**Kick-off: electric hand planer with bench stand**

Joiners and home woodworkers want one corded planer for site work that also clamps sole up in a stand and serves as a small jointer. We plan 30,000 a year, at a works cost of about EUR 70 with the stand.

**Planing**
- Takes standard reversible blades, 110 x 5.5 x 1.1 mm. They are changed with hand tools and no dismantling, and the new edge sits at the old height.
- Depth of cut adjusts to at least 2.5 mm, in steps of 0.2 mm or finer.
- Takes a full-width, 2.5 mm cut in dry softwood at 3 m/min.
- Knife marks at most 0.8 mm apart at 10 m/min.
- In the hand, cuts rebates at least 12 mm deep.
- Soles at least 300 mm long overall.
- A push of 100 N on the front sole must not shift the set depth. The rear sole carries 150 N.

**On the bench**
- The stand's foot fits an area of 400 x 200 mm, and the planing surface is at most 220 mm above the bench.
- Stands loose for short work. Fixed down for long boards, it takes 60 N along the feed.
- Changes between bench and hand without tools.
- At most 7 kg with the stand.

**Safety and connections**
- 230 V, 50 Hz, double insulated.
- In the hand it runs only while held. On the bench it runs with both hands free, and one slap stops it.
- It never restarts by itself after a power cut.
- On the bench, no part of the knives is open when no wood covers them.
- Chips leave through an outlet for a 38 mm extractor nozzle. The IEC 61032 test finger (12 x 80 mm) must not reach the knives through it.

---

**What the cut asks of the drive**

Knives are never set to exactly the same height, so I count the marks of the higher one only. At 10 m/min and 0.8 mm between marks, the drum must turn at 10,000 / 0.8 = 12,500 rpm or more. For the deep cut I assume 30 N/mm² in softwood: 110 x 2.5 x 30 = 8,250 N, times 0.05 m/s, is about 410 W at the knives. A universal motor of 1200 W input, at an assumed 55% efficiency, gives 660 W.

**Motor behind the drum, joined by a belt**

A motor in line with the drum needs no belt. But its shaft would stand beside a 109 mm drum and make the planer over 250 mm wide, and on one side it would block the rebate. At the motor's 25,000 rpm the pull on the knife clamps would also be (25,000 / 15,440)² = 2.6 times as high. So the motor lies parallel to the drum and behind it, 79 mm from axis to axis.

Pulleys of 21 and 34 mm give 25,000 x 21 / 34 = 15,440 rpm. Gears would need a lubricated case. A tensioned belt would need an idler and its adjustment, which the cost aim rules out, so a four-rib stretch belt runs on fixed centres. Both pulleys are threaded on so that the running torque tightens them.

**Holding a thin blade at 43 m/s**

The drum is 6061 aluminium, 51.2 mm across, with two slots that narrow outward by 8 degrees. The blade lies on the slot's back wall. A C45 steel bar lies in front of it, with a key in the blade's groove. Three M5 bolts are backed out of the bar against the front wall and squeeze the blade.

Bar and screws weigh about 0.1 kg at 17 mm radius, so they pull outward with 0.1 x 0.017 x 1,617² = 4.4 kN. The taper turns that pull into more grip. Two screws through each bar stand on the slot's floor, set its height and stay put when a blade is changed. With the bolts slack and the rebate guard lifted, the blade slides out sideways. The finished cutter is balanced in two planes by drilling the drum's ends.

**Keeping the front shoe from sinking**

The front shoe slides on a 22 mm stem, and a Tr16x4 spindle draws it in. A knob turn of 270 degrees gives 270 / 360 x 4 = 3 mm, and a ball clicks every 9 degrees, or 0.1 mm.

The spindle's collar needs 0.4 mm of end play so that it never binds. Left free, that play is worth four clicks. A coil spring therefore pushes the shoe outward: 10.07 N/mm x (32 - 18) mm = 141 N at the shallowest cut. The detent spring and, in the stand, the weight of the moving parts take about 18 N of it, which leaves 123 N against the 100 N asked. With both springs 10% out, I estimate 107 N.

**Soles**

Both soles are pressure die castings in A380 aluminium, face milled, with a 4 mm skin on ribs. Cast iron would wear longer, but has more than twice the density, and the 7 kg includes the stand. The soles' lips are cut back at 45 degrees beneath. A square lip 8 mm deep would lie 26.3 mm from the drum's axis, inside the 26.65 mm cutting radius.

**The free side for rebates**

The knives reach 1 mm past the soles on the side away from the belt, and the housing there stays 14 mm below the sole plane. A sprung nylon guard covers the drum's end, and the shoulder of the rebate swings it aside.

**Chips out, fingers out**

The drum throws its chips into a duct, helped by the motor's fan. A grille in the outlet would catch shavings. Instead a swept fin bends the duct's last 50 mm before the spout, so a finger has to go round it.

**The stand**

The loop handle reaches 184 mm below the sole. With the sole 190 mm above the bench, about 5 mm stay free over the stand's floor.

A die-cast foot filling the allowed 400 x 200 mm at 4 mm thick would weigh 0.86 kg and need a large die. A 351 x 177 mm pressing of 1.5 mm steel weighs about 0.73 kg, and its raised rim stiffens it. Four channel legs of 2 mm sheet are welded on. A quarter of the 60 N push bends each leg with 15 x 108.5 / 296 = 5.5 MPa where its flanges are shallowest, and DC01 yields at 140 MPa or more.

Standing loose, with the centre of gravity taken over the middle, the stand tips at 62 x 165 / 190 = 54 N. So it has four bench holes.

**Running with free hands**

A switch that latches would also latch in the hand. The switch is therefore hold-to-run, and the stand carries a slide whose finger is drawn over the squeezed trigger. A slap on its paddle frees the trigger. A bought no-volt release drops out when the mains fail, and closes again only after the trigger has been let go.

A second sprung guard pivots beside the front shoe. The board's end pushes it aside and it swings back over the knives. A rim that leaned on the board's side with its outer corner only would leave about 25 mm of the knives open beside a 40 mm board. The pivot lies 50.5 mm ahead of the drum's axis, so a rim that gives way by 50.5 mm per radian touches the board right over the knives at any width. From shut to open it gives way by 104.5 mm, which takes 104.5 / 50.5 = 2.07 rad, or 119 degrees. Four arcs follow this curve and keep the touching point within 3 mm of the axis. The guard can swing 142 degrees.

This needs the board at the edge away from the belt, so an extruded aluminium fence stands there, 35 mm above the soles. Its face reaches over the knives' ends, so that no strip stays unplaned. Its two tabs are clamped on the legs by the planer's own knobs. A push of 50 N at its top, right over one tab, bends that tab with 50 x 54 / 18 = 150 MPa, against a yield of about 240 MPa. The fence comes off first, as the planer's wider body can't be lifted past it.

One hand knob removes the guard with its carrier; four more release the fence and the planer from the legs.

**Making 30,000 a year**

- Housing, covers, guards, fan and baffle are injection moulded, mostly in PA6-GF30, with walls of about 2.5 mm and draft along the pull. The housing's small bearing seats and the shoe's guide are bored afterwards.
- The bearing bracket is die cast. Both 6200 seats are bored in one set-up, as they set the belt's centres.
- The drum starts as an extrusion, so its slots keep one section all along. The fence is extruded too, and punched away beneath to leave its tabs.
- The drum shaft is turned, and its bearing seats are ground.
- The stand's sheet parts are stamped and zinc plated; the base and legs are plated after welding.
- Motor, switch, release, brushes, blades, belt, bearings and screws are bought.

**Order of assembly**

1. Press the shaft into the drum, add bars and blades, set their height, balance.
2. Fit the large bearings, cutter and armature to the bracket, then the pulleys.
3. Fit field and baffle in the housing, push the bracket home, stretch on the belt and close its cover.
4. Add brushes, rebate guard, brush cover, no-volt release and rear sole.
5. Add spindle, packing, spring, shoe and knob; then switch, cord and handle cover.
6. Set the planer on the stand and the fence against the legs, clamp both and add the bench guard.

**Check against the brief**

- Blades: met off the stand. They slide out sideways and the height screws stay set. On the stand the fence bars their way, and needs an opening there if taking it off counts as dismantling. The new edge repeats within the 0.1 mm of play that the key has in the blade's groove.
- Depth: met, 3 mm in steps of 0.1 mm.
- Full-width cut at 3 m/min: to be tested.
- Knife marks: met at rated speed, 10,000 / 15,440 = 0.65 mm with one knife marking.
- Rebate: met, 13.9 mm under the lifted guard.
- Sole length: met, 355.5 mm.
- Push on the front sole: not yet shown over the stem, as the estimated 107 N leaves only 7%. Both springs' forces are to be measured, and the shoe's spring made stiffer if they fall short. At the lip, the guide's 0.05 mm of play can tip the shoe by 0.05 x 55.5 / 29.5 = 0.1 mm, a whole click: missed there. The guide must be longer or fit closer, and then be tested. Rear sole, 150 N: met, about 30 MPa in the skin between ribs, where A380 yields at about 160 MPa.
- Foot and height: met, 351 x 177 mm and 190 mm.
- Standing loose: it tips at about 54 N along the feed and may slide before that, to be tested. A sideways push at the fence's top tips it at 62 x 78 / 225 = 21 N, so the 50 N taken for the fence needs the bolted base. Short work standing loose is thus unsettled: the foot needs suction pads, which hold on smooth benches only, or the brief must allow bolting.
- 60 N along the feed: the legs hold it; the bolted base is to be tested.
- Change without tools: met with five hand knobs, two of which also hold the fence.
- Mass: about 6.3 kg with the fence's 0.14 kg, to be weighed.
- Hold to run, slap to stop, no restart: provided for, to be tested. 230 V, 50 Hz: met by the bought electrical parts. Double insulation: to be tested.
- Knives covered: met with no board on the soles, as the shut guard reaches past the knives on the belt side and ends 1 mm from the fence, which covers their other end. Met beside a board kept to the fence, as the rim touches its side over the knives. Where the rim is most curved, at 19 mm radius, a 12 mm finger between rim and board stops with its middle √(25² - 13²) = 21 mm from the touching point, over the soles. Missed while a board's ends pass, as the guard opens ahead of the front end and shuts only behind the rear one. With either end of a 40 mm board 20 mm short of the drum's axis or past it, the rim reaches only 3 mm beyond the board's side, so 40 - 3 = 37 mm of the knives lie open. Hands must keep off the board's ends there. This stays open: it needs a bridge guard across the full width.
- Nozzle: met, the bore is 38.4 mm at the mouth and narrows to 38 mm about 19 mm in. Test finger: an estimated 90 mm of way against its 80 mm, to be tested.
- Cost: not costed, and to be worked out against the EUR 70 before release. The stretch belt and the sheet-steel stand serve it; the fence adds to it.

Weak spots that remain:

- Chip flow is untried, and must be tested with and without an extractor.
- Friction alone holds the blades lengthwise; an overspeed run has to show that they stay put.
- If the height screws are reset, the cutter needs balancing again.
- Play can take nearly half of the detent ball's 0.8 mm lift, which softens the click.
- The foam packing behind the shoe is squeezed by only 1 mm at the shallowest cut.
- The shoe's thread needs a special tap.
- On the bench, the fence and the open guard leave 105 mm for the board.
- A board held away from the fence leaves the knives open between the two. That misses the brief too, and the bridge guard would have to cover it.

design.py (build123d, millimetres) builds the pieces and their assembly, and ends with product, the parts list, where each made piece names the folder of its shop programs. Its other words: bodies: what moves as one, the first standing still; joins: how the copies of a body hold; joints: a tree, each at 0 in the pose drawn; after: joints that move first; holds_by: the pair that keeps a setting, or hand, or load; stops: copies that meet at the end of a range; couples: gears, screws, belts and cables; followers: pushed along until they touch; springs: their two ends; cables: drawn only; order: each copy with the way it comes from, and how far; show: about six seconds of the product at work; bends: pressed aside as the other moves; in_place: wound, tied or threaded where it sits; posed: set so for the photo, and falls to its stop; carries: the load of its use; yearly: how many are made in a year; spec: the ratings, loads, sizes and flows of such a product. Part 1 of 3:

FILE: design.py
"""Electric hand planer, 110 mm, clamped sole upward in its bench stand."""
import math
from functools import cache

from build123d import *


# The planer's pieces have their origin on the sole's plane, over the drum's axis: y runs to the rear, the belt side is -x.
# Places in the side view are (y, z), and a third number is a corner's radius.
SOLE_Z = 190  # sole above the bench
WALL, RIB_T, DRAFT, CAST_WALL, CAST_DRAFT = 2.5, 2.2, 0.6, 3, 2
CUT, KEEP = Mode.SUBTRACT, Mode.INTERSECT

# Soles
SOLE_X, SOLE_T, SKIN, MOUTH = 50.5, 8, 4, 18.5
SOLE_END, SOLE_CROWN, SOLE_SINK, SOLE_SINK_D = 234, 2, 4.7, 10.6
SOLE_SCREW_X, SOLE_SCREW_Y, SOLE_SCREW_PITCH = 35.5, 34.5, 92
SOLE_SCREWS = [(s * SOLE_SCREW_X, SOLE_SCREW_Y + k * SOLE_SCREW_PITCH) for k in range(3) for s in (-1, 1)]
SHOE_FLAT, SHOE_END, SHOE_ARC, SHOE_LEAD = -109, -119.5, 240, 9
GROOVES = [(-28.5, 4), (0, 5.5), (28.5, 3.5)]  # place and width of the chamfering grooves
CUT_DEPTH, REBATE = 3, 14
LIP_Y, LIP_H, PACKING_T = -28.5, 3.5, 9  # the shoe's chip lip, and the foam packing ahead of it

# Cutter
CIRCLE_D, DRUM_D, DRUM_L, DRUM_X = 53.3, 51.2, 109, -3.5
DRUM_SEATS, DRUM_BORE, BORE_L, LAND_L = (12.5, 12), 12.2, 92, 15  # stepped, so that both lands of the shaft start together
BALANCE_D, BALANCE_R, BALANCE_DEEP, BALANCE_ANGLES = 6, 19, 4, (30, 150, 210, 330)  # drillings in each end of the drum, on two diameters
DRUM = (0, -CIRCLE_D / 2)
KNIFE_L, KNIFE_H, KNIFE_T, KNIFE_GROOVE, KNIFE_ANGLE, KNIFE_Y = 110, 5.5, 1.1, 1, 40, 8.5  # standard reversible planer blade 110 x 5.5 x 1.1
EDGE_Z = math.sqrt((CIRCLE_D / 2) ** 2 - KNIFE_Y**2)
SLOT_Y, SLOT_FLOOR, WEDGE = KNIFE_Y + KNIFE_T, 10, 8  # the slot narrows outward by this angle
BAR_Y, BAR_TOP, BAR_LOW, BOLT_Z, BOLT_PITCH, BOLT_OUT, JACK_X, JACK_Y = 1, 24, 11, 17.5, 39, 3, 47, 4.5
BOLT_L, BOLT_SINK_D, BOLT_SINK = 10, 5.5, 2.2  # the counterbore leaves more than a diameter of shank free to spring, which keeps the preload
KEY_Z, KEY_W, KEY_H, HEEL_Z = EDGE_Z - KNIFE_H / 2, KNIFE_GROOVE - 0.1, 0.3, BAR_LOW + 2  # the bar's key lies in the blade's groove, its heel on the slot's wall
BOLT_Y = BAR_Y - (BAR_TOP - BOLT_Z) * math.tan(math.radians(WEDGE))

# Drive
MOTOR, CHAMBER_D, TUNNEL_D = (70, -64), 96, 58
BEARING_X, DRUM_BEARING_X, MOTOR_BEARING_X = -72, 55.5, 78  # belt-side faces of the 6200s, the drum's 698 and the motor's 608
SEAT_D, SEAT_L, SEAT_LEAD, RETAINER_T, RETAINER_R, RETAINER_TURN = 29.98, 9, 0.5, 3, 22.5, 20
DRUM_SEAT, MOTOR_SEAT = (DRUM, DRUM_BEARING_X, 19, 6, -90), (MOTOR, MOTOR_BEARING_X, 22, 7, 0)  # axis, face, outside and width of the bearing, and where its rubber pin lies
SMALL_FIT, END_ROOM = 0.02, 0.3  # a push fit in nylon
RUBBER_D, RUBBER_L, RUBBER_OUT = 3, 5, 0.9  # squeezed by a fifth, it keeps the outer ring from creeping when the nylon is warm
JOURNAL_R, SMALL_JOURNAL_R = 10.007 / 2, 8.007 / 2  # k5 in the 6200, 698 and 608 bearings
DRUM_PULLEY_D, MOTOR_PULLEY_D, PULLEY_L, HUB_D, HUB_L = 34, 21, 16, 15, 4
FLATS_AF, FLATS_L, SPANNER_R, SPANNER_D = 17, 4, 10, 4  # flats on the motor's pulley, holes for a pin spanner in the drum's
RIBS, RIB_PITCH, RIB_ANGLE, RIB_DEEP, RIB_ROOT = 4, 2.34, 40, 2.1, 0.5  # belt section PJ
RIB_Z = [(HUB_L + PULLEY_L) / 2 + (k - (RIBS - 1) / 2) * RIB_PITCH for k in range(RIBS)]
FIELD_D, FIELD_BORE, FIELD_X, FIELD_L, FIELD_SCREW_R = 84, 48, -17, 50, 35
FAN_X, FAN_D, FAN_H, FAN_BORE, FAN_BLADES = -58, 76, 14, 12, 12
BAFFLE_X, BAFFLE_H, BAFFLE_D, BAFFLE_EYE, BAFFLE_FLAT = -40, 16, 95, 58, 47
COMMUTATOR_D, BRUSH_X, BRUSH_EAR = 28, 66, (13, 28)

# Housing and covers
BODY_X, END_X, BRACKET_X, COVER_X, BELT_X = 58.5, 55, -75, 77, -103.5
BODY_FRONT, BODY_REAR, BODY_TOP, STRIP_Z, NOSE_Z, BEVEL = -40.5, 137, -114.5, -4, -16, 5
BODY = [(BODY_FRONT, STRIP_Z), (122, STRIP_Z), (BODY_REAR, -33, 10), (BODY_REAR, -58, 8), (95.6, BODY_TOP, 50), (-14, BODY_TOP, 25), (BODY_FRONT, -58, 20)]
TAIL = [(115, 0), (231, 0), (231, -40, 14), (115, -68)]
NOSE = [(-33, 0), (-115, 0), (-115, -65.3, 14), (-33, -65.3)]
DUCT, DUCT_D, SPOUT, SPOUT_D, SPOUT_X, NOTCH = (2, -89.5), 45, (3, -86), 44, 94, 22.5
NOZZLE_D = 38  # the spout takes a 38 mm extractor nozzle
FIN_ROOT, FIN_ANGLE, FIN_H, FIN_L, FIN_T = (1.8, -58), 251, 28, 50, 3  # the fin that bends the way from the spout to the knives
POCKET_X, REAR_POCKET_X, REAR_POCKET_Z, BOSS_X, BELT_COVER_D = 40.5, 28, -29, 68, (45, 90)
FRONT_POCKET, TOP_POCKET = [(-38, NOSE_Z - WALL, 1.5), (-30.4, NOSE_Z - WALL, 1.5), (-31.4, -29, 20), (-25.4, -73, 1.5), (-30.5, -73, 1.5), (-38, -57.5, 17)], (21, BODY_TOP + WALL, 33, -99.5)
BRACKET_SCREWS = [(-33, -47), (41, -19), (104, -22.5), (128, -44), (27, -106)]
COVER_SCREWS, BELT_SCREW = [(-15, -57), (127, -44), (87, -93)], (36, -46)
BRACKET_SINK_X, BELT_SINK_X, RETAINER_SINK_X = -63, -79, -71.5

# Handle
GRIP_R, GRIP_X, GRIP_ROUND, GRIP_ANGLE, GRIP_TOP, GRIP_REAR = 17, 18, 13, 28, (108, -167), 210
GRIP_LOOP = [(4, -10, 20), (20, -165, 32), (*GRIP_TOP, 70), (GRIP_REAR, GRIP_TOP[1] + (GRIP_REAR - GRIP_TOP[0]) * math.tan(math.radians(GRIP_ANGLE)), 40), (GRIP_REAR, -10, 20)]
GRIP_SCREWS, GRIP_SINK_X, GRIP_SLOT, GRIP_ROOM = [(204, -110), (17, -130), (85, -166), (213, -58)], -4.5, 1.2, 0.7
SWITCH, CAPACITOR = (19, -12, 65, 10, 19), (73, -12, 91, -5, 12)  # along and across the grip, and thickness
TRIGGER_AT, TRIGGER_L, TRIGGER_W, TRIGGER_TRAVEL, LOCK, LOCK_TRAVEL = 40, 32, 14, 6, (28, -1), 3
CORD_D, CORD_Z, CLAMP_Y, CLAMP_PITCH, SLEEVE_D, SLEEVE_TURN = 7, -80, 212, 18, 11, 48
WIRE_HOLES = [(8, 202), (18, 105)]
RELEASE, RELEASE_Z, RELEASE_W, RELEASE_L, RELEASE_H, RELEASE_EAR = (13, 160), -42, 20, 40, 18, 15  # the no-volt release lies in the tail

# Depth control
STEM, STEM_D, STEM_END, PEG, PEG_D, PEG_END = (0, -74), 22, -55.5, (-32, -97), 12, -27
GUIDE_Z, PAD_Z, THREAD_D, LEAD, STEM_THREAD, STEM_HOLE, CLICK = -26, -66, 16, 4, 40, 48, 9
KNOB_Z, KNOB_D, KNOB_H, DIAL_D, WELL_D, KNOB_SEAT, DETENT_R, LUG_ANGLE = PAD_Z - 1, 48, 38, 60, 12, 13, 26.5, 20
KNOB_TURN, CAP_D, KNOB_BORE, SPINDLE_END, GUIDE_D, GUIDE_FLOOR = 360 * CUT_DEPTH // LEAD, 32, 10, KNOB_SEAT + 1, STEM_D + 0.05, PAD_Z + 3
BALL_D, BALL_Z, DETENT_FLOOR, NOTCH_R, NOTCH_DEEP, DETENT_LIFT, END_PLAY = 5, KNOB_Z + 1.7, -53, 1.95, 1.3, 0.8, 0.4  # web, washer and knob stray by 0.35 at most; the shoe's spring takes up the play
SHOE_SPRING, DETENT_SPRING = (2.5, 27.6, -GUIDE_Z - SOLE_T), (0.8, 4.8, DETENT_FLOOR - BALL_Z - 1.9)  # wire, outside, fitted length

# Guards; a torsion spring is wire, mean diameter, degrees wound, pitch and its two legs
REBATE_PIVOT, REBATE_SWING, REBATE_X, REBATE_STOP_R, REBATE_STOP_ANGLE, PARTITION_R = (-23.5, -28), 28, 71.5, 44, -10, 59.7
REBATE_SPRING, REBATE_SPRING_X, REBATE_LEG = (0.8, 11, 1925, -1.8, 16, 17), 59.1, 245
POST, POST_D, POST_TOP, COLLAR_D, POST_RIVET = (-66.5, -50.5), 9, 22.5, 12, (6, 9, 1.6)  # a rivet end is its shank, and its head's diameter and height
STOP_R, STOP_ANGLE, STOP_D, STOP_TOP, STOP_RIVET = 18, 96, 6, 9, (4, 5.8, 0.8)
CARRIER_T, CARRIER_R, CARRIER_X, CARRIER_KNOB, CARRIER_PEG, CARRIER_PEG_D = 3, 2, -79, (-31.5, -17), (-31.5, -33), 5  # one knob frees the whole guard for planing by hand
CARRIER_EDGE, CARRIER_BEND = CARRIER_X + CARRIER_R, (-46, -23.5)
CARRIER_TOP = [(CARRIER_EDGE, -60, 2), (-50.9, -60, 9), (-66.6, CARRIER_BEND[1], 2)]  # its corners beyond the bend, in plan
CARRIER_SIDE = [(CARRIER_BEND[1], -40, 4), (-38.5, -40, 4), (CARRIER_BEND[0], -10, 5)]
GUARD_TOP, GUARD_LOW, GUARD_WAIST, GUARD_BORE, GUARD_SWING = 19, 3, 11, POST_D + 0.15, 142
CLIP_Z, CLIP_D = GUARD_TOP + 0.2, 8
GUARD = [(13.1, -2.6, 11), (-12, 55.6, 19), (-27.7, 67.3, 45), (-60.9, 71.6, 71), (-104.7, 53.6, 97), (-146.3, 0.3, 5), (-50.7, -61.8, 5), (-25, -39.5, 400)]  # four arcs near an involute, which meets the board's side over the knives at any width
GUARD_SPRING, GUARD_SPRING_Z, GUARD_LEG = (1.5, 15, 2756, 1.9, 17, 25), 0.8, 147.3  # from the stop post to the guard's rim

# Stand
BASE_W, BASE_L, BASE_R, BASE_T, BASE_Y, RIM_H, RIM_W = 177, 351, 22, 1.5, 60, 4, 8.5
BENCH_HOLES, BENCH_HOLE_D = [(s * x, y) for s in (-1, 1) for x, y in ((70.5, 157.5), (62, -161))], 10.5
STUD_Y, STUD_Z, INSERT_D, INSERT_L, PAD_L = (-64, 186.5), -25, 7, 12, 14.5
STUDS = [(s, y) for y in STUD_Y for s in (-1, 1)]
LEG_T, LEG_R, LEG_W, LEG_TAB, LEG_RIM, LEG_FOOT, LEG_FLARE, LEG_HOLE, TENON_W, TENON_L = 2, 1.5, 20, 20, 7, 26.5, 55, 6.6, 8, 1.3
LEG_H, LEG_FLAT = SOLE_Z + STUD_Z - BASE_T, LEG_W - 2 * (LEG_T + LEG_R)
WING_L, WING_W, WING_HUB, WING_H, WING_CROWN, WING_SLEEVE_D, WING_SLEEVE_L, WING_BOLT_Z = 32, 9, 21, 11.5, 1.2, 11.5, 21, 27
HOLDER_Y, HOLDER_X, HOLDER_W, HOLDER_T, HOLDER_R, HOLDER_TRAVEL, HOLDER_STUD_X, HOLDER_STUD_D = 123, 55, 20, 2, 1.5, 28, 16, 5  # the trigger holder
FINGER_Z, FINGER_L, PADDLE_X, PADDLE_H, HOLDER_END_R, HOLDER_SLOT = 56.3, 34, -48, 30, 4, 5.2
FENCE_X, FENCE_T, FENCE_W, FENCE_H, FENCE_GAP, FENCE_LOW = 50, 3, 12, 35, 1.5, 1.5 - REBATE  # its face, wall, top flange, height, and its lower edges over the soles and over the housing
FENCE_Y, FENCE_TAB_W, FENCE_TAB_L = (-80, 200), 12, 7  # the tabs fit between the housing's ribs


def side(x, at=(0, 0), way=1):
    """The side view at x, about a place in it."""
    return Plane((x, *at), x_dir=(0, 1, 0), z_dir=(way, 0, 0))


def plan(z):
    return Plane.XY.offset(z)


def polar(r, angle, about=(0, 0)):
    return (about[0] + r * math.cos(math.radians(angle)), about[1] + r * math.sin(math.radians(angle)))


def outline(*corners):
    with BuildSketch() as sketch:
        Polygon(*[c[:2] for c in corners], align=None)
        for u, v, r in (c for c in corners if len(c) > 2):
            fillet(sketch.vertices().sort_by_distance((u, v, 0))[0], r)
    return sketch.sketch


def oblong(u0, v0, u1, v1, *r):
    return outline((u0, v0, *r), (u1, v0, *r), (u1, v1, *r), (u0, v1, *r))


def discs(d, *centres):
    with BuildSketch() as sketch:
        with Locations(*centres or [(0, 0)]):
            Circle(d / 2)
    return sketch.sketch


def hexagon(flats):
    return outline(*[polar(flats / math.sqrt(3), a) for a in range(0, 360, 60)])


def hull(a, da, b, db):
    """Two circles and the tangents between them."""
    line, lean = math.degrees(math.atan2(b[1] - a[1], b[0] - a[0])), math.degrees(math.acos((da - db) / 2 / math.dist(a, b)))
    return outline(polar(da / 2, line - lean, a), polar(db / 2, line - lean, b), polar(db / 2, line + lean, b), polar(da / 2, line + lean, a)) + discs(da, a) + discs(db, b)


def spokes(r0, r1, width, angles, about=(0, 0)):
    return Sketch() + [Pos(about) * Rot(Z=a) * oblong(r0, -width / 2, r1, width / 2) for a in angles]


def grown(shape, by):
    with BuildSketch() as sketch:
        add(shape)
        offset(amount=by, kind=Kind.INTERSECTION)
    return sketch.sketch


def rounded(shape, r):
    with BuildSketch() as sketch:
        add(shape)
        fillet(sketch.vertices(), r)
    return sketch.sketch


def pull(shape, plane, length, draft=DRAFT, mode=Mode.ADD):
    """Extrudes a sketch from a plane; its walls lean in by the draft."""
    way = plane.z_dir * math.copysign(1, length)
    solids = [Solid.extrude(face, plane.z_dir * length) for face in (plane * shape).faces()]
    if draft:
        solids = [s.draft([f for f in s.faces() if abs(f.normal_at().dot(way)) < 0.5], Plane(plane.origin, z_dir=way), draft) for s in solids]
    add(solids, mode=mode)


def turned(*corners):
    """A solid about z, from its (radius, z) corners."""
    with BuildPart() as part:
        revolve(Plane.XZ * outline(*corners), Axis.Z)
    return part.part


def ring(outer, inner, height):
    return turned((inner / 2, 0), (outer / 2, 0), (outer / 2, height), (inner / 2, height))


def torsion_spring(wire, mean, angle, pitch, first, last):
    with BuildPart() as spring:
        with BuildLine():
            coil = Helix(abs(pitch), abs(pitch) * angle / 360, mean / 2, lefthand=pitch < 0)
        start, end = (Plane(coil @ t, z_dir=((coil % t).X, (coil % t).Y, 0)) for t in (0, 1))
        pull(discs(wire), start, -first, 0)
        sweep(start * discs(wire), coil, is_frenet=True)
        pull(discs(wire), end, last, 0)
    return spring.part


def leg_place(spring, start, end, along, peg=0, about=(0, 0)):
    """A place along the first (end 0) or last (end 1) leg of a torsion spring; with a peg's diameter, the peg that this leg presses on."""
    wire, mean, angle, pitch = spring[:4]
    hand = math.copysign(1, pitch)
    at = start + end * hand * angle
    return polar(along, at + hand * (180 * end - 90), polar(mean / 2 + bool(peg) * (wire + peg) / 2, at, about))


GRIP = side(0, GRIP_TOP).rotated((GRIP_ANGLE, 0, 0))
CLAMP_SCREWS = [(CLAMP_Y, CORD_Z + s * CLAMP_PITCH / 2) for s in (-1, 1)]
RELEASE_SCREWS = [(RELEASE[0] + s * RELEASE_EAR, RELEASE[1]) for s in (-1, 1)]
FIELD_SCREWS = [polar(FIELD_SCREW_R, a, MOTOR) for a in (0, 180)]
BRUSH_SCREWS = [(MOTOR[0] + s * BRUSH_EAR[0], MOTOR[1] + s * BRUSH_EAR[1]) for s in (-1, 1)]
RETAINER_SCREWS = [polar(RETAINER_R, RETAINER_TURN + a, DRUM) for a in (0, 180)]
STOP, DETENT = polar(STOP_R, STOP_ANGLE, POST), polar(DETENT_R, 0, STEM)


def wing(corners, inset=0):
    """The nose or the tail: as wide as the soles, with rounded shoulders."""
    with BuildPart() as part:
        pull(grown(outline(*corners), -inset), side(0), SOLE_X - inset, 1)
        rim = part.faces().sort_by(Axis.X)[-1].edges().filter_by(GeomType.CIRCLE)
        fillet(rim, 11 - inset)
        mirror(about=Plane.YZ)
    return part.part


def trunk(way, gap):
    """Body and tail as the handle meets them."""
    with BuildPart() as part:
        pull(grown(outline(*BODY), gap + 0.6) + grown(outline(*TAIL), gap) + oblong(-50, -36, 240, 20), side(0), way * 20, -way * DRAFT)
    return part.part


def grip(way, inset=0):
    """Half of the loop handle."""
    loop = outline(*GRIP_LOOP)
    with BuildPart() as part:
        pull(grown(loop, GRIP_R - inset) - grown(loop, inset - GRIP_R), side(0), way * (GRIP_X - inset), 1)
        fillet(part.faces().sort_by(Axis.X)[-(way > 0)].edges(), GRIP_ROUND - inset)
    return part.part


@cache
def grip_room(way, boss):
    """The inside of a handle half, with its bosses, the ribs that cradle switch and capacitor, and the openings for trigger and cord."""
    with BuildPart() as room:
        add(grip(way, WALL))
        add(trunk(way, 0.2), mode=CUT)
        pull(discs(boss, *GRIP_SCREWS), side(0), way * GRIP_X, -DRAFT, CUT)
        for u0, v0, u1, v1, thick in (SWITCH, CAPACITOR):
            pull(oblong(u0 - 2, -GRIP_R, u0 + 1, GRIP_R) + oblong(u1 - 1, -GRIP_R, u1 + 2, GRIP_R), GRIP.offset(way * 3), way * GRIP_X, -DRAFT, CUT)
            pull(oblong(u0 - 0.2, v0 - 0.2, u1 + 0.2, v1 + 0.2), GRIP, way * (thick / 2 + 0.1))
        pull(oblong(TRIGGER_AT - TRIGGER_L / 2 - 0.6, 11, TRIGGER_AT + TRIGGER_L / 2 + 0.6, GRIP_R + 1), GRIP, way * (TRIGGER_W / 2 + 0.5))
        pull(oblong(GRIP_REAR + 11, CORD_Z - 6.1, GRIP_REAR + GRIP_R + 1, CORD_Z + 6.1), side(0), way * 6.05)  # takes the sleeve's square neck
    return room.part


@cache
def chamber(wall=0):
    """The motor chamber's section: round, but run out into the corners to keep the walls even."""
    tip = (129, MOTOR[1] - 0.5) if wall > 0 else (129, MOTOR[1] - 0.5, WALL)  # blunt inside, where the mould's core runs out
    corners = (oblong(47, -30, 93, -REBATE - WALL), oblong(31.1, -40, 50, -30.5), oblong(26.8, BODY_TOP + WALL + 0.1, MOTOR[0], -80),
               outline((MOTOR[0], MOTOR[1] - 0.5), polar(CHAMBER_D / 2 - 0.2, -33, MOTOR), tip))
    return discs(CHAMBER_D + 2 * wall, MOTOR) + [grown(c, wall) for c in corners] - grown(oblong(*TOP_POCKET), RIB_T - wall)


def bearing_seat(axis, x, d, width, pin):
    """As moulded: stock for boring, a lead-in, end room, and a hole for the rubber pin that breaks into the seat."""
    with BuildPart() as seat:
        pull(discs(d - 0.3, axis), side(x - 1), width + 1 + END_ROOM)
        pull(discs(RUBBER_D - 0.1, polar(d / 2 + RUBBER_OUT, pin, axis)), side(x - 1), width + 1 + END_ROOM, 0)
        pull(discs(d + 1.2, axis), side(x - 1), 2, 22)
        pull(discs(d - 4, axis), side(x + width), 1.2, 0)
    return seat.part


def bearing_boss(axis, x, d, width, pin):
    return discs(d + 6, axis) + discs(8.5, polar(d / 2 + 1, pin, axis))

def finger_fin():
    """Runs from the tongue's tip to the end wall, swept so that shavings slide off it. A test finger (IEC 61032 B, 12 x 80) must go round it, and falls short of the knives."""
    with BuildPart() as fin:
        pull(oblong(0, -FIN_T / 2, FIN_H, FIN_T / 2), plan(0), -FIN_L)
        pull(outline((0, 0), (FIN_H, 0), (FIN_H, -FIN_T), (0, -FIN_L)), Plane.XZ.offset(-FIN_T), 2 * FIN_T, 0, KEEP)
    return side(END_X, FIN_ROOT).location * Rot(Z=FIN_ANGLE) * fin.part


@cache
def chip_room():
    """Drum tunnel and chip duct, with a tongue that strips the chips off the drum, and the seat of a 698 bearing."""
    with BuildPart() as room:
        tongue = Pos(polar(TUNNEL_D / 2 + 1.1, -70, DRUM)) * Rot(Z=20) * oblong(-10, -0.7, 20, 0.7)
        corners = outline((-29.5, -75.2), polar(DUCT_D / 2, 205, DUCT), (0, -75.2)) + oblong(DUCT[0], BODY_TOP + WALL + 0.1, 24.6, -75) + oblong(-NOTCH, DRUM[1], NOTCH, 8) + oblong(0, DRUM[1], TUNNEL_D / 2 - 0.1, STRIP_Z - WALL)
        pull(hull(DRUM, TUNNEL_D, DUCT, DUCT_D) + corners - discs(CHAMBER_D + 2 * RIB_T, MOTOR) - grown(oblong(*TOP_POCKET), RIB_T) - tongue, side(-BODY_X), BODY_X + END_X)
        pull(oblong(14, -82, 32, -57), side(-BODY_X), BODY_X + BAFFLE_X - 2)  # the fan blows through here
        pull(discs(SPOUT_D - 7, SPOUT) - Pos(FIN_ROOT) * Rot(Z=FIN_ANGLE) * oblong(0, -20, 60, FIN_T / 2), side(END_X), BODY_X - END_X, 1)  # one clear opening, flush with the fin
        add(finger_fin(), mode=CUT)
        add(bearing_seat(*DRUM_SEAT))
    return room.part

@cache
def motor_room():
    """Motor chamber with ribs and bosses for the field, air inlets, and the seat of a 608 bearing."""
    with BuildPart() as room:
        pull(chamber(), side(-BODY_X), BODY_X + END_X)
        pull(spokes(FIELD_D / 2 - 1, CHAMBER_D / 2 + 1, 1.6, range(45, 360, 90), MOTOR), side(BAFFLE_X), END_X - BAFFLE_X, -DRAFT, CUT)
        with Locations(side(0, MOTOR)):  # the ribs lead the stack in, hold it all along without draft, and end in shoulders
            add(turned((0, BAFFLE_X), (FIELD_D / 2 + 1, BAFFLE_X), (FIELD_D / 2, FIELD_X - 2), (FIELD_D / 2, FIELD_X + FIELD_L), (0, FIELD_X + FIELD_L)))
        pull(discs(10, *FIELD_SCREWS) + spokes(FIELD_SCREW_R, CHAMBER_D / 2, 3.6, (0, 180), MOTOR), side(FIELD_X + FIELD_L), 25, -DRAFT, CUT)
        pull(discs(3.8, *FIELD_SCREWS), side(FIELD_X + FIELD_L), 20, 0)
        pull(discs(15, *[polar(31, a, MOTOR) for a in (28, 152, 208, 332)]), side(END_X), BODY_X - END_X, 1)
        pull(discs(33.5, MOTOR), side(END_X), MOTOR_BEARING_X - 1 - END_X)
        add(bearing_seat(*MOTOR_SEAT))
    return room.part


def insert_pads(y):
    return Sketch() + [oblong(s * (SOLE_X - PAD_L), y - INSERT_D, s * SOLE_X, y + INSERT_D) for s in (-1, 1)]


@cache
def sole_room():
    """All that is open toward the soles: their seats, ribbed pockets, the shoe's guides and wire holes."""
    inner = SOLE_X - WALL - 0.2
    with BuildPart() as tail:
        add(wing(TAIL, WALL))
        pull(oblong(-SOLE_X, 30, SOLE_X, 121), plan(0), -60, 0)
        pull(chamber(RIB_T), side(-BODY_X), 2 * BODY_X, 0, CUT)
        ribs = [oblong(x - 1, y, x + 1, 230) for x, y in ((-10, 20), *SOLE_SCREWS[2:4])]
        pull(outline((-inner, 31.5), (inner, 31.5), (inner, 227.3, 9), (-inner, 227.3, 9)) - ribs - discs(9.6, *SOLE_SCREWS), plan(-SOLE_T), -62, mode=KEEP)
        pull(insert_pads(STUD_Y[1]), plan(STUD_Z + INSERT_D), -50, -DRAFT, CUT)
        pull(discs(7.5, *RELEASE_SCREWS), plan(RELEASE_Z), -15, -DRAFT, CUT)
        for s in (-1, 1):  # roofs of the side pockets
            pull(oblong(s * (REAR_POCKET_X - WALL), 96, s * SOLE_X, BODY_REAR), plan(REAR_POCKET_Z + WALL), -45, -DRAFT, CUT)
        for y, z in BRACKET_SCREWS[1:3]:
            pull(oblong(-SOLE_X, y - 3.7, WALL - POCKET_X - 1, y + 3.7), plan(z + 3.7), -15, -DRAFT, CUT)
    with BuildPart() as nose:
        add(wing(NOSE, WALL))
        pull(outline((-inner, -111.3, 9), (inner, -111.3, 9), (inner, BODY_FRONT), (-inner, BODY_FRONT)) - discs(PEG_D + 5, PEG), plan(NOSE_Z), -55, mode=KEEP)
        pull(insert_pads(STUD_Y[0]), plan(STUD_Z + INSERT_D), -50, -DRAFT, CUT)
        pull(discs(STEM_D + 6, STEM) + spokes(0, 62, 2, (-5, 90, 185, 216, 270, 324), STEM), plan(GUIDE_Z), -40, -DRAFT, CUT)
        pull(discs(BALL_D + 5, DETENT), plan(DETENT_FLOOR + WALL), -15, -DRAFT, CUT)
    with BuildPart() as room:
        pull(oblong(-SOLE_X - 0.5, -130, 70, 245), plan(-SOLE_T), 60, -1)
        pull(oblong(-SOLE_X - 0.3, -129, SOLE_X + 0.4, 0), plan(NOSE_Z), 9, -1)
        pull(oblong(SOLE_X + 0.3, -50, 68, 140), plan(-REBATE), 7, -1)
        add([tail.part, nose.part])
        for screws, depth in ((SOLE_SCREWS[:2], 20.3), (SOLE_SCREWS[2:4], 18), (SOLE_SCREWS[4:], 31)):
            pull(discs(4, *screws), plan(-SOLE_T), -depth)
        pull(discs(2.7, *RELEASE_SCREWS), plan(RELEASE_Z), -11.5, 0)
        pull(discs(GUIDE_D - 0.2, STEM), plan(GUIDE_Z), GUIDE_FLOOR - GUIDE_Z)
        pull(discs(12.3, STEM), plan(PAD_Z), GUIDE_FLOOR - PAD_Z, 0)
        pull(discs(PEG_D + 0.7, PEG), plan(NOSE_Z), -46)
        pull(discs(9, WIRE_HOLES[0]), plan(-30), -21)
        pull(discs(10, WIRE_HOLES[1]), plan(-15), -24)
    return room.part


def side_pockets(top):
    """What the side view leaves beside the chamber, below this height."""
    left = grown(outline(*BODY), -WALL) & (oblong(31.3, -34, MOTOR[0], top) + oblong(MOTOR[0], MOTOR[1], 140, top))
    return left - chamber(RIB_T)


def partition(thick):
    """The wall that shuts the rebate guard's pocket off from the motor's cooling air."""
    inner, outer = (hull(REBATE_PIVOT, 2 * r, (REBATE_PIVOT[0], 0), 2 * r) for r in (PARTITION_R, PARTITION_R + thick))
    return outer - inner


def housing_moulding():
    stop = polar(REBATE_STOP_R, REBATE_STOP_ANGLE, REBATE_PIVOT)
    with BuildPart() as housing:
        add(grip(1))
        add(trunk(1, -1.5), mode=CUT)
        for s in (-1, 1):
            pull(outline(*BODY), side(s * BODY_X), -s * BODY_X, -DRAFT)
        add([wing(TAIL), wing(NOSE)])
        pull(discs(DIAL_D + 2, STEM), plan(PAD_Z), 2.5, -2)  # pad under the dial
        pull((discs(37, STEM) - discs(24, STEM)) & outline(STEM, *[polar(25, 180 + s * LUG_ANGLE / 2, STEM) for s in (-1, 1)]), plan(PAD_Z), -4)  # its stop lug
        pull(outline(polar(DIAL_D / 2 + 0.5, -90, STEM), *[polar(DIAL_D / 2 + 4, a, STEM) for a in (-93, -87)]), plan(PAD_Z - 1), 3, 0)  # its index
        for s in (-1, 1):
            for t in (-1, 1):  # ribs in front and lugs at the rear rest on the legs' shoulders, with the studs' holes in line
                rib = [(s * (SOLE_X + u), STUD_Y[0] + t * (LEG_FLAT / 2 + v)) for u, v in ((-0.5, 0.2), (2.5, 0.2), (2.5, 4), (-0.5, 11))]
                pull(outline(*rib), plan(STUD_Z - LEG_TAB), LEG_TAB - STUD_Z + NOSE_Z - 1, 0)
                pull(oblong(STUD_Y[1] + t * (LEG_FLAT / 2 + 0.6), STUD_Z - LEG_TAB, STUD_Y[1] + t * (LEG_FLAT / 2 + 4), STUD_Z - LEG_TAB + 6), side(s * (SOLE_X + 2.5)), -s * 7, -DRAFT)
        pull(bearing_boss(*DRUM_SEAT), side(BODY_X), 7)
        pull(oblong(-31.5, -REBATE - 3, -28.5, -REBATE + 1), side(BODY_X), 1.7)  # nib ahead of the rebate guard
        pull(discs(39, MOTOR), side(BODY_X), MOTOR_BEARING_X + 1.5 - BODY_X)
        pull(oblong(-7.2, -22, 7.2, 22), side(BODY_X, MOTOR), 25, -DRAFT, CUT)  # windows for the brush holders
        pull(bearing_boss(*MOTOR_SEAT), side(MOTOR_BEARING_X - 1), 12)
        pull(discs(6, REBATE_PIVOT) + discs(5, stop), side(BODY_X), COVER_X - WALL - BODY_X)
        pull(spokes(0, 7, RIB_T, [REBATE_STOP_ANGLE + 100], stop), side(BODY_X), 10)  # gusset of the rebate guard's stop
        pull(discs(4, leg_place(REBATE_SPRING, REBATE_LEG, 0, 12, 4, REBATE_PIVOT)), side(BODY_X), 3, 0)
        deep = outline(*FRONT_POCKET) + oblong(*TOP_POCKET, 1.5)
        rear = side_pockets(REAR_POCKET_Z) - oblong(0, -70, MOTOR[0], 0)
        strip = side_pockets(STRIP_Z - WALL) + outline((-37.8, NOSE_Z - 4), (-30.5, NOSE_Z - 4), (-24.6, STRIP_Z - WALL), (-37.8, STRIP_Z - WALL))
        for s, shape, floor in ((1, deep, WALL - POCKET_X), (-1, deep, POCKET_X), (1, side_pockets(-REBATE - WALL) - partition(RIB_T), SOLE_X), (-1, side_pockets(-SOLE_T - WALL), SOLE_X),
                                (-1, strip, SOLE_X + 3), (-1, rear, REAR_POCKET_X), (1, rear, REAR_POCKET_X)):  # pockets under the covers
            pull(shape, side(s * BODY_X), s * (floor - BODY_X), mode=CUT)
        pull(discs(8.5, *BRACKET_SCREWS) + spokes(0, 5.5, 7, (0, 180), BRACKET_SCREWS[0]), side(-BODY_X), BODY_X - POCKET_X + 1, -DRAFT)
        pull(discs(8.5, BRACKET_SCREWS[3]), side(-POCKET_X), POCKET_X - REAR_POCKET_X + 1, -DRAFT)
        pull(discs(8.5, COVER_SCREWS[1]), side(BOSS_X), REAR_POCKET_X - 1 - BOSS_X, -DRAFT)
        pull(discs(8.5, *COVER_SCREWS[::2]) + discs(7.5, *BRUSH_SCREWS), side(BOSS_X), END_X + 1 - BOSS_X, -DRAFT)
        add([motor_room(), chip_room(), grip_room(1, 8.5), sole_room()], mode=CUT)
        pull(discs(8.5, *GRIP_SCREWS), side(0), -1.5, 0)  # spigots for the handle cover
        pull(discs(7.5, *CLAMP_SCREWS), side(0), GRIP_X - 2, -DRAFT)
        pull(oblong(CLAMP_Y - 1, CORD_Z - 7, CLAMP_Y + 1, CORD_Z + 7), side(3), GRIP_X - 5, -DRAFT)  # saddle under the cord
        pull(discs(3.5, *GRIP_SCREWS), side(-1.5), 17, mode=CUT)
        pull(discs(2.7, *CLAMP_SCREWS), side(0), 13, 0, CUT)
        pull(discs(3.5, *BRACKET_SCREWS), side(-BODY_X), 17, mode=CUT)
        pull(discs(3.3, *COVER_SCREWS[::2]) + discs(2.7, *BRUSH_SCREWS), side(BOSS_X), -11.5, 0, CUT)
        pull(discs(3.5, COVER_SCREWS[1]), side(BOSS_X), REAR_POCKET_X + 1 - BOSS_X, mode=CUT)
        pull(discs(3.5, BRACKET_SCREWS[3]), side(-BODY_X), BODY_X - REAR_POCKET_X - 1, mode=CUT)
        pull(discs(BALL_D + 0.15, DETENT), plan(PAD_Z), DETENT_FLOOR - PAD_Z, 0, CUT)
        for s, y in STUDS:  # holes for the stand's inserts, and flutes that core their pads out
            pull(discs(INSERT_D, (y, STUD_Z)), side(s * SOLE_X), -s * (PAD_L + 3), 0, CUT)
            pull(oblong(y + WALL - INSERT_D, -70, y - WALL + INSERT_D, STUD_Z - INSERT_D, 2), side(s * SOLE_X), s * (WALL - PAD_L), mode=CUT)
    return housing.part


def make_housing():
    with BuildPart() as housing:
        add(housing_moulding())
        pull(discs(GUIDE_D, STEM), plan(GUIDE_Z), GUIDE_FLOOR - GUIDE_Z, 0, CUT)  # the shoe's guide and the bearings' seats are bored
        for axis, x, d, width, _ in (DRUM_SEAT, MOTOR_SEAT):
            pull(discs(d - SMALL_FIT, axis), side(x - 1), width + 1 + END_ROOM, 0, CUT)
    return housing.part


def grip_holes(d):
    """A round hole locates the cover, and a slot that points at it keeps it from turning. The other two are wide, as the halves shrink differently."""
    near, far, *others = GRIP_SCREWS
    with BuildSketch() as holes:
        add(discs(d, near) + discs(d + GRIP_ROOM, *others))
        with Locations(far):
            SlotCenterToCenter(GRIP_SLOT, d, rotation=math.degrees(math.atan2(far[1] - near[1], far[0] - near[0])))
    return holes.sketch


def make_handle_cover():
    with BuildPart() as cover:
        add(grip(-1))
        add([trunk(-1, 0.2), grip_room(-1, 13)], mode=CUT)
        pull(grip_holes(8.7), side(0), -1.5, 0, CUT)
        pull(grip_holes(4.5), side(0), GRIP_SINK_X, 0, CUT)
        pull(grip_holes(8.6), side(GRIP_SINK_X), -GRIP_X, -DRAFT, CUT)
        pull(discs(9.2, LOCK), GRIP.offset(-10), -10, -DRAFT, CUT)
    return cover.part


def lid(shape, x, depth, inset, draft):
    """A side cover's outer form, or its inside: bevelled all round except along the sole."""
    with BuildPart() as part:
        pull(grown(shape, -inset), side(x), depth - math.copysign(inset, depth), draft)
        chamfer(part.faces().sort_by(Axis.X)[-(depth > 0)].edges().sort_by(Axis.Z)[:-1], BEVEL - 0.6 * inset)
    return part.part


def spigot():
    """Centres the bracket in the motor chamber; it is broken where it would close in on the rim."""
    return discs(CHAMBER_D - 0.3, MOTOR) - discs(CHAMBER_D - 5.5, MOTOR) - [outline(MOTOR, polar(70, a, MOTOR), polar(70, a + 25, MOTOR)) for a in (-118, -27)]


@cache
def bracket_room():
    floor = BRACKET_X + CAST_WALL
    with BuildPart() as room:
        add(lid(outline(*BODY), -BODY_X, BRACKET_X + BODY_X, CAST_WALL, CAST_DRAFT + 1))
        for shape, x in ((discs(36, MOTOR, DRUM) + oblong(-9, -12, 9, STRIP_Z) + discs(10.5, *RETAINER_SCREWS) + discs(13, CARRIER_KNOB), BEARING_X + SEAT_L),
                         (spokes(15, 46, 2, (-150, -60, 30, 90), MOTOR) + discs(7.5, BELT_SCREW), BEARING_X + SEAT_L),
                         (spigot(), -BODY_X),
                         (discs(14, *BRACKET_SCREWS), -BODY_X)):
            pull(shape, side(x), floor - x, -CAST_DRAFT - 1, CUT)
        pull(oblong(-NOTCH, -9, NOTCH, STRIP_Z + 1), side(-BODY_X), -3.5, 3)  # clears the knives' ends
    return room.part


def bracket_casting():
    with BuildPart() as bracket:
        add(lid(outline(*BODY), -BODY_X, BRACKET_X + BODY_X, 0, CAST_DRAFT))
        pull(discs(13, CARRIER_KNOB) + discs(8.5, CARRIER_PEG), side(CARRIER_X), 8, -CAST_DRAFT)  # seat and peg for the guard's carrier
        pull(discs(CARRIER_PEG_D, CARRIER_PEG), side(CARRIER_X), -CARRIER_T - 1, CAST_DRAFT)
        add(bracket_room(), mode=CUT)
        pull(spigot(), side(-BODY_X), BAFFLE_X - BAFFLE_H + BODY_X, CAST_DRAFT)
        pull((discs(84.4, MOTOR) - discs(79.4, MOTOR)) & oblong(MOTOR[0], -120, 120, 0), side(BRACKET_X), -2, 5)  # lip that locates the belt cover
        pull(discs(9, *BRACKET_SCREWS), side(BRACKET_SINK_X), -15, -CAST_DRAFT, CUT)
        pull(discs(7, *RETAINER_SCREWS), side(RETAINER_SINK_X), -5, -5, CUT)
        pull(discs(23, MOTOR, DRUM), side(BRACKET_X), CAST_WALL + 1, 5, CUT)
        pull(discs(3.1, *RETAINER_SCREWS, BELT_SCREW), side(BRACKET_X), 9, 2, CUT)  # leads for the drills
        pull(discs(4.7, CARRIER_KNOB), side(CARRIER_X), 12, 3, CUT)
        pull(discs(SEAT_D - 0.8, MOTOR, DRUM), side(BEARING_X + SEAT_L), 0.4 - SEAT_L, CAST_DRAFT, CUT)
    return bracket.part


def make_bearing_bracket():
    with BuildPart() as bracket:
        add(bracket_casting())
        pull(discs(SEAT_D, MOTOR, DRUM), side(BEARING_X), SEAT_L, 0, CUT)  # seats for two 6200 bearings
        pull(discs(SEAT_D + 2 * SEAT_LEAD, MOTOR, DRUM), side(BEARING_X + SEAT_L), -2 * SEAT_LEAD, 45, CUT)
        pull(discs(4.5, *BRACKET_SCREWS) + discs(3.3, *RETAINER_SCREWS) + discs(4, BELT_SCREW), side(BRACKET_X), -BODY_X - BRACKET_X, 0, CUT)
        pull(discs(6, CARRIER_KNOB), side(CARRIER_X), BEARING_X + SEAT_L - CARRIER_X, 0, CUT)
    return bracket.part


def belt_form(inset):
    with BuildPart() as form:
        pull(hull(DRUM, BELT_COVER_D[0] - 2 * inset, MOTOR, BELT_COVER_D[1] - 2 * inset), side(BRACKET_X), -35, 1)
        split(bisect_by=side(BELT_X + 3.5 + inset, MOTOR).rotated((0, 0, 2.5)))
        chamfer(form.faces().filter_by(GeomType.PLANE).sort_by(Axis.X)[0].edges(), BEVEL - 0.6 * inset)
        pull(discs(46 - inset, MOTOR), side(BELT_X + inset), 6, -40)
    return form.part


def belt_room():
    with BuildPart() as room:
        add(belt_form(WALL))
        pull(discs(13, BELT_SCREW), side(BRACKET_X), -30, -DRAFT, CUT)
    return room.part


def make_belt_cover():
    with BuildPart() as cover:
        add(belt_form(0))
        add(belt_room(), mode=CUT)
        pull(discs(8.6, BELT_SCREW), side(BELT_SINK_X), -25, -DRAFT, CUT)
        pull(discs(4.5, BELT_SCREW), side(BRACKET_X), -5, 0, CUT)
        pull(Sketch() + [hull(polar(10, a, MOTOR), 3, polar(19, a, MOTOR), 3) for a in range(0, 360, 45)], side(BELT_X), WALL, 0, CUT)  # vents
    return cover.part


def brush_form(inset):
    with BuildPart() as hump:
        pull(oblong(41 + inset, MOTOR[1], 102 - inset, -REBATE - inset), side(BODY_X), 85 - BODY_X - inset, 1)
        chamfer(hump.faces().sort_by(Axis.X)[-1].edges().sort_by(Axis.Y)[0], 8 - 0.6 * inset)
    with BuildPart() as form:
        add([lid(outline(*BODY) - oblong(-50, -REBATE, 140, 0), BODY_X, COVER_X - BODY_X, inset, 1), hump.part])
        with BuildSketch(Plane((0, *MOTOR), x_dir=(1, 0, 0), z_dir=(0, 0, 1))):
            with BuildLine():
                rim = Polyline((96 - inset, 0), (BODY_X, 0), (BODY_X, 44.5 - inset), (86.5 - inset, 44 - inset, 0), (90 - inset, 27 - inset / 2), (92 - inset, 26 - inset / 2))
                TangentArc(rim @ 0, rim @ 1, tangent=(0, 1))
            make_face()
        revolve(axis=Axis((0, *MOTOR), (1, 0, 0)))
    return form.part

@cache
def brush_room():
    with BuildPart() as room:
        add(brush_form(WALL))
        pull(discs(13, *COVER_SCREWS), side(BOSS_X), 25, -DRAFT, CUT)
        pull(discs(SPOUT_D, SPOUT), side(COVER_X), BODY_X - COVER_X, mode=CUT)
        pull(partition(1.7), side(BODY_X), 30, -DRAFT, CUT)
        pull(discs(2 * PARTITION_R, REBATE_PIVOT), side(COVER_X - WALL), 14, 0, CUT)
        pull(oblong(-33, -REBATE - 4, 35.5, -REBATE + 1), side(BODY_X), 14)  # the rebate guard swings out here
    return room.part


def make_brush_cover():
    with BuildPart() as cover:
        add(brush_form(0))
        add(brush_room(), mode=CUT)
        pull(discs(SPOUT_D, SPOUT), side(COVER_X), SPOUT_X - COVER_X, 1)
        pull(discs(NOZZLE_D + 0.4, SPOUT), side(SPOUT_X), BODY_X - SPOUT_X, mode=CUT)
        pull(discs(8.6, *COVER_SCREWS), side(BOSS_X + 3), 25, -DRAFT, CUT)
        pull(discs(4.5, *COVER_SCREWS), side(BOSS_X), 3, 0, CUT)
        pull(Sketch() + [hull(polar(31, a, MOTOR), 3.5, polar(36 if 140 < a < 170 else 38, a, MOTOR), 3.5) for a in range(-30, 280, 15)], side(83), 8, -1, CUT)  # air inlets
    return cover.part


def rebate_outline():
    return outline((-37, -27, 8), (-6, -2, 14), (22, -2, 16), (34, -12, 8), (34, -30, 10), (22, -42, 8), (-29, -36, 8))

def make_rebate_guard():
    plate = REBATE_X - 2
    with BuildSketch() as slot:
        with Locations(REBATE_PIVOT):
            SlotArc(Edge.make_circle(REBATE_STOP_R, start_angle=REBATE_STOP_ANGLE + 0.5, end_angle=REBATE_STOP_ANGLE + REBATE_SWING - 0.5), 5.6)
    with BuildPart() as guard:
        pull(rebate_outline(), side(REBATE_X), -2, 0)
        pull(rebate_outline() - grown(rebate_outline(), -1.8) - oblong(-25, -50, 18, 0), side(plate), BODY_X + 2 - plate)  # rim, open over the bearing boss
        pull(discs(9.7, REBATE_PIVOT), side(plate), BODY_X + 0.2 - plate)
        pull(discs(9.7, REBATE_PIVOT), side(REBATE_X), COVER_X - WALL - 0.2 - REBATE_X, 0)
        pull(discs(3, leg_place(REBATE_SPRING, REBATE_LEG, 1, 14, 3, REBATE_PIVOT)), side(plate), -3, 0)
        pull(discs(6.25, REBATE_PIVOT), side(BODY_X), 20, mode=CUT)
        pull(slot.sketch, side(plate), 2, 0, CUT)
    return guard.part


def mouth_relief(way):
    """The soles' lips are cut back beneath to clear the knives."""
    return outline((way * (MOUTH - 1), -1), (way * (MOUTH + 7), -SOLE_T - 1), (way * (MOUTH - 1), -SOLE_T - 1))


def make_rear_sole():
    with BuildSketch() as shape:
        with BuildLine():
            edge = Polyline((-SOLE_X, SOLE_END), (-SOLE_X, MOUTH), (SOLE_X, MOUTH), (SOLE_X, SOLE_END))
            ThreePointArc(edge @ 1, (0, SOLE_END + SOLE_CROWN), edge @ 0)
        make_face()
    with BuildPart() as sole:
        pull(shape.sketch, plan(0), -SOLE_T, CAST_DRAFT)
        pull(mouth_relief(1), side(-BODY_X), 2 * BODY_X, 0, CUT)
        ribs = [oblong(x - 1.25, 0, x + 1.25, 240) for x in (-SOLE_SCREW_X, -12, 12, SOLE_SCREW_X)] + [oblong(-60, y - 1.25, 60, y + 1.25) for y in range(80, 200, 46)]
        cells = oblong(CAST_WALL - SOLE_X, MOUTH + 12, SOLE_X - CAST_WALL, SOLE_END - CAST_WALL) - ribs - discs(17, *SOLE_SCREWS)
        pull(cells, plan(-SOLE_T), SOLE_T - SKIN, 5, CUT)
        pull(discs(SOLE_SINK_D, *SOLE_SCREWS), plan(0), -SOLE_SINK, 4, CUT)
        pull(discs(5.3, *SOLE_SCREWS), plan(-SOLE_SINK), SOLE_SINK - SOLE_T, -4, CUT)
    return sole.part


def shoe_relief():
    """The lead-in at the shoe's front and the three V-grooves."""
    drop = math.tan(math.radians(SHOE_LEAD))
    with BuildPart() as relief:
        with Locations((0, SHOE_FLAT + SHOE_ARC)):
            add(turned((SHOE_ARC - 1 / drop, 1), (SHOE_ARC + 15, -15 * drop), (SHOE_ARC + 15, 1)))
        for x, width in GROOVES:
            pull(outline((x - width / 2 - 1, 1), (x, -width / 2), (x + width / 2 + 1, 1)), Plane.XZ, -SHOE_END, 0)
    return relief.part


def shoe_plate():
    with BuildSketch() as shape:
        with BuildLine():
            edge = Polyline((-44, SHOE_END + 3), (-SOLE_X, SHOE_FLAT), (-SOLE_X, -MOUTH), (SOLE_X, -MOUTH), (SOLE_X, SHOE_FLAT), (44, SHOE_END + 3))
            ThreePointArc(edge @ 1, (0, SHOE_END), edge @ 0)
        make_face()
    with BuildPart() as plate:
        pull(shape.sketch, plan(0), -SOLE_T, CAST_DRAFT)
        pull(mouth_relief(-1), side(-BODY_X), 2 * BODY_X, 0, CUT)
        pull(oblong(0.5 - SOLE_X, LIP_Y, SOLE_X - 0.5, LIP_Y + CAST_WALL), plan(-SOLE_T), -LIP_H, 5)
        ribs = [oblong(x - 2, -130, x + 2, 0) for x, _ in GROOVES] + [spokes(0, 60, 2.5, (0, 180), STEM), discs(STEM_D + 2, STEM), discs(PEG_D + 2, PEG)]
        pull(oblong(CAST_WALL - SOLE_X, SHOE_FLAT + 3, SOLE_X - CAST_WALL, LIP_Y - 2) - ribs, plan(-SOLE_T), SOLE_T - SKIN, 5, CUT)
        add(shoe_relief(), mode=CUT)
    return plate.part


def peg_core():
    with BuildPart() as core:
        pull(discs(PEG_D - 4.5, PEG), plan(PEG_END), -SKIN - 0.5 - PEG_END, 2.5)
    return core.part


def make_front_shoe():
    with BuildPart() as shoe:
        add(shoe_plate())
        pull(discs(STEM_D, STEM), plan(-SOLE_T), STEM_END + SOLE_T, 0)
        pull(discs(PEG_D, PEG), plan(-SOLE_T), PEG_END + SOLE_T, 0)
        add(peg_core(), mode=CUT)
        with Locations((*STEM, STEM_END)):  # chased, then sized to Tr16x4-7H, ISO 2904, 16.5 at its root
            add(turned((0, 0), (THREAD_D / 2, 0), (THREAD_D / 2, STEM_THREAD), (6, STEM_THREAD), (6, STEM_HOLE), (0, STEM_HOLE + 2.2)), mode=CUT)
    return shoe.part


PACKING = [(0.5 - SOLE_X, LIP_Y, 2), (0.5 - SOLE_X, -114, 10), (SOLE_X - 0.5, -114, 10), (SOLE_X - 0.5, LIP_Y, 2)]
PACKING_HOLES = [(STEM, SHOE_SPRING[1] + 1), (PEG, PEG_D + 0.5)]


def make_shoe_packing():
    """At its free thickness: the shoe squeezes it against the nose, and so keeps chips from the spring and the guide."""
    with BuildPart() as packing:
        pull(outline(*PACKING) - [discs(d, at) for at, d in PACKING_HOLES], plan(0), PACKING_T, 0)
    return packing.part


BOLT_PLACE = Pos(0, BOLT_Y, BOLT_Z) * Rot(90 - WEDGE, 0, 0)  # z points out of the bar's front


def drum_slot():
    wall = (BOLT_PLACE * Pos(0, 0, BOLT_OUT + 3.5)).position
    front = lambda z: wall.Y + (z - wall.Z) * math.tan(math.radians(WEDGE))
    return [(front(30), 30), (front(SLOT_FLOOR), SLOT_FLOOR), (SLOT_Y, SLOT_FLOOR, 1), (SLOT_Y, 30)]


def make_drum():
    """Balanced on its shaft in two planes to grade G6.3: each drilling goes as deep as the balancer asks, 10 at most, and two neighbours correct any angle between them. They are drawn alike"""
    with BuildPart() as drum:
        with BuildSketch(side(-DRUM_L / 2)):
            Circle(DRUM_D / 2)
            Circle(DRUM_SEATS[1] / 2, mode=CUT)
            with PolarLocations(0, 2):
                add(outline(*drum_slot()), mode=CUT)
        extrude(amount=DRUM_L)
        pull(discs(DRUM_BORE), side(-DRUM_L / 2), BORE_L, 0, CUT)
        pull(discs(DRUM_SEATS[0]), side(-DRUM_L / 2), LAND_L + 1, 0, CUT)
        with Locations(*[side(s * DRUM_L / 2, polar(BALANCE_R, a), -s) for s in (-1, 1) for a in BALANCE_ANGLES]):
            add(turned((0, 0), (BALANCE_D / 2, 0), (BALANCE_D / 2, BALANCE_DEEP - 0.3 * BALANCE_D), (0, BALANCE_DEEP)), mode=CUT)
    return drum.part


BAR = [(BAR_Y, BAR_TOP), (BAR_Y - (BAR_TOP - BAR_LOW) * math.tan(math.radians(WEDGE)), BAR_LOW), (SLOT_Y, BAR_LOW), (SLOT_Y, HEEL_Z), (KNIFE_Y, HEEL_Z), (KNIFE_Y, BAR_TOP)]
BOLT_XS = (-BOLT_PITCH, 0, BOLT_PITCH)


def make_clamp_bar():
    """Its bolts are backed out against the slot's front wall, and squeeze the blade behind it. The two bars of a drum are paired by weight, within 0.1 g."""
    with BuildPart() as bar:
        pull(outline(*BAR) + oblong(KNIFE_Y, KEY_Z - KEY_W / 2, KNIFE_Y + KEY_H, KEY_Z + KEY_W / 2), side(-DRUM_L / 2), DRUM_L, 0)
        for d, deep in ((5, 10), (BOLT_SINK_D, BOLT_SINK)):
            pull(discs(d, *[(x, 0) for x in BOLT_XS]), Plane(BOLT_PLACE), -deep, 0, CUT)
        pull(discs(3, (-JACK_X, JACK_Y), (JACK_X, JACK_Y)), plan(BAR_TOP), BAR_LOW - BAR_TOP, 0, CUT)
    return bar.part


DRUM_ENDS, LANDS = (DRUM_X - DRUM_L / 2, DRUM_X + DRUM_L / 2), [d + 0.04 for d in DRUM_SEATS]
SHAFT_ENDS = (BEARING_X - PULLEY_L + 1, DRUM_BEARING_X + DRUM_SEAT[3])


def shaft_profile():
    """From the threaded end: M10, relief, 6200 seat, collar, two press lands and the 698 seat."""
    (a, b), (tip, end), near, far, waist = DRUM_ENDS, SHAFT_ENDS, LANDS[0] / 2, LANDS[1] / 2, DRUM_SEATS[1] / 2 - 0.3
    return [(4, tip), (5, tip + 1), (5, BEARING_X - 3), (3.9, BEARING_X - 3), (3.9, BEARING_X + 0.3), (JOURNAL_R, BEARING_X + 0.3), (JOURNAL_R, BEARING_X + SEAT_L), (7, BEARING_X + SEAT_L), (7, a),
            (near, a), (near, a + LAND_L), (waist, a + LAND_L + 1), (waist, b - LAND_L - 2), (far, b - LAND_L - 1), (far, b - 1), (waist, b), (waist, DRUM_BEARING_X), (SMALL_JOURNAL_R, DRUM_BEARING_X), (SMALL_JOURNAL_R, end - 0.5), (3.5, end)]


def make_drum_shaft():
    return turned((0, SHAFT_ENDS[0]), *shaft_profile(), (0, SHAFT_ENDS[1]))


RETAINER, RETAINER_EYE = [(32.8, 0, 5.5), (0, 20.7, 17.5), (-32.8, 0, 5.5), (0, -20.7, 17.5)], 23


def make_bearing_retainer():
    with BuildPart() as retainer:
        with BuildSketch():
            add(outline(*RETAINER))
            Circle(RETAINER_EYE / 2, mode=CUT)
            with PolarLocations(RETAINER_R, 2):
                Circle(1.5, mode=CUT)
        extrude(amount=RETAINER_T)
    return retainer.part
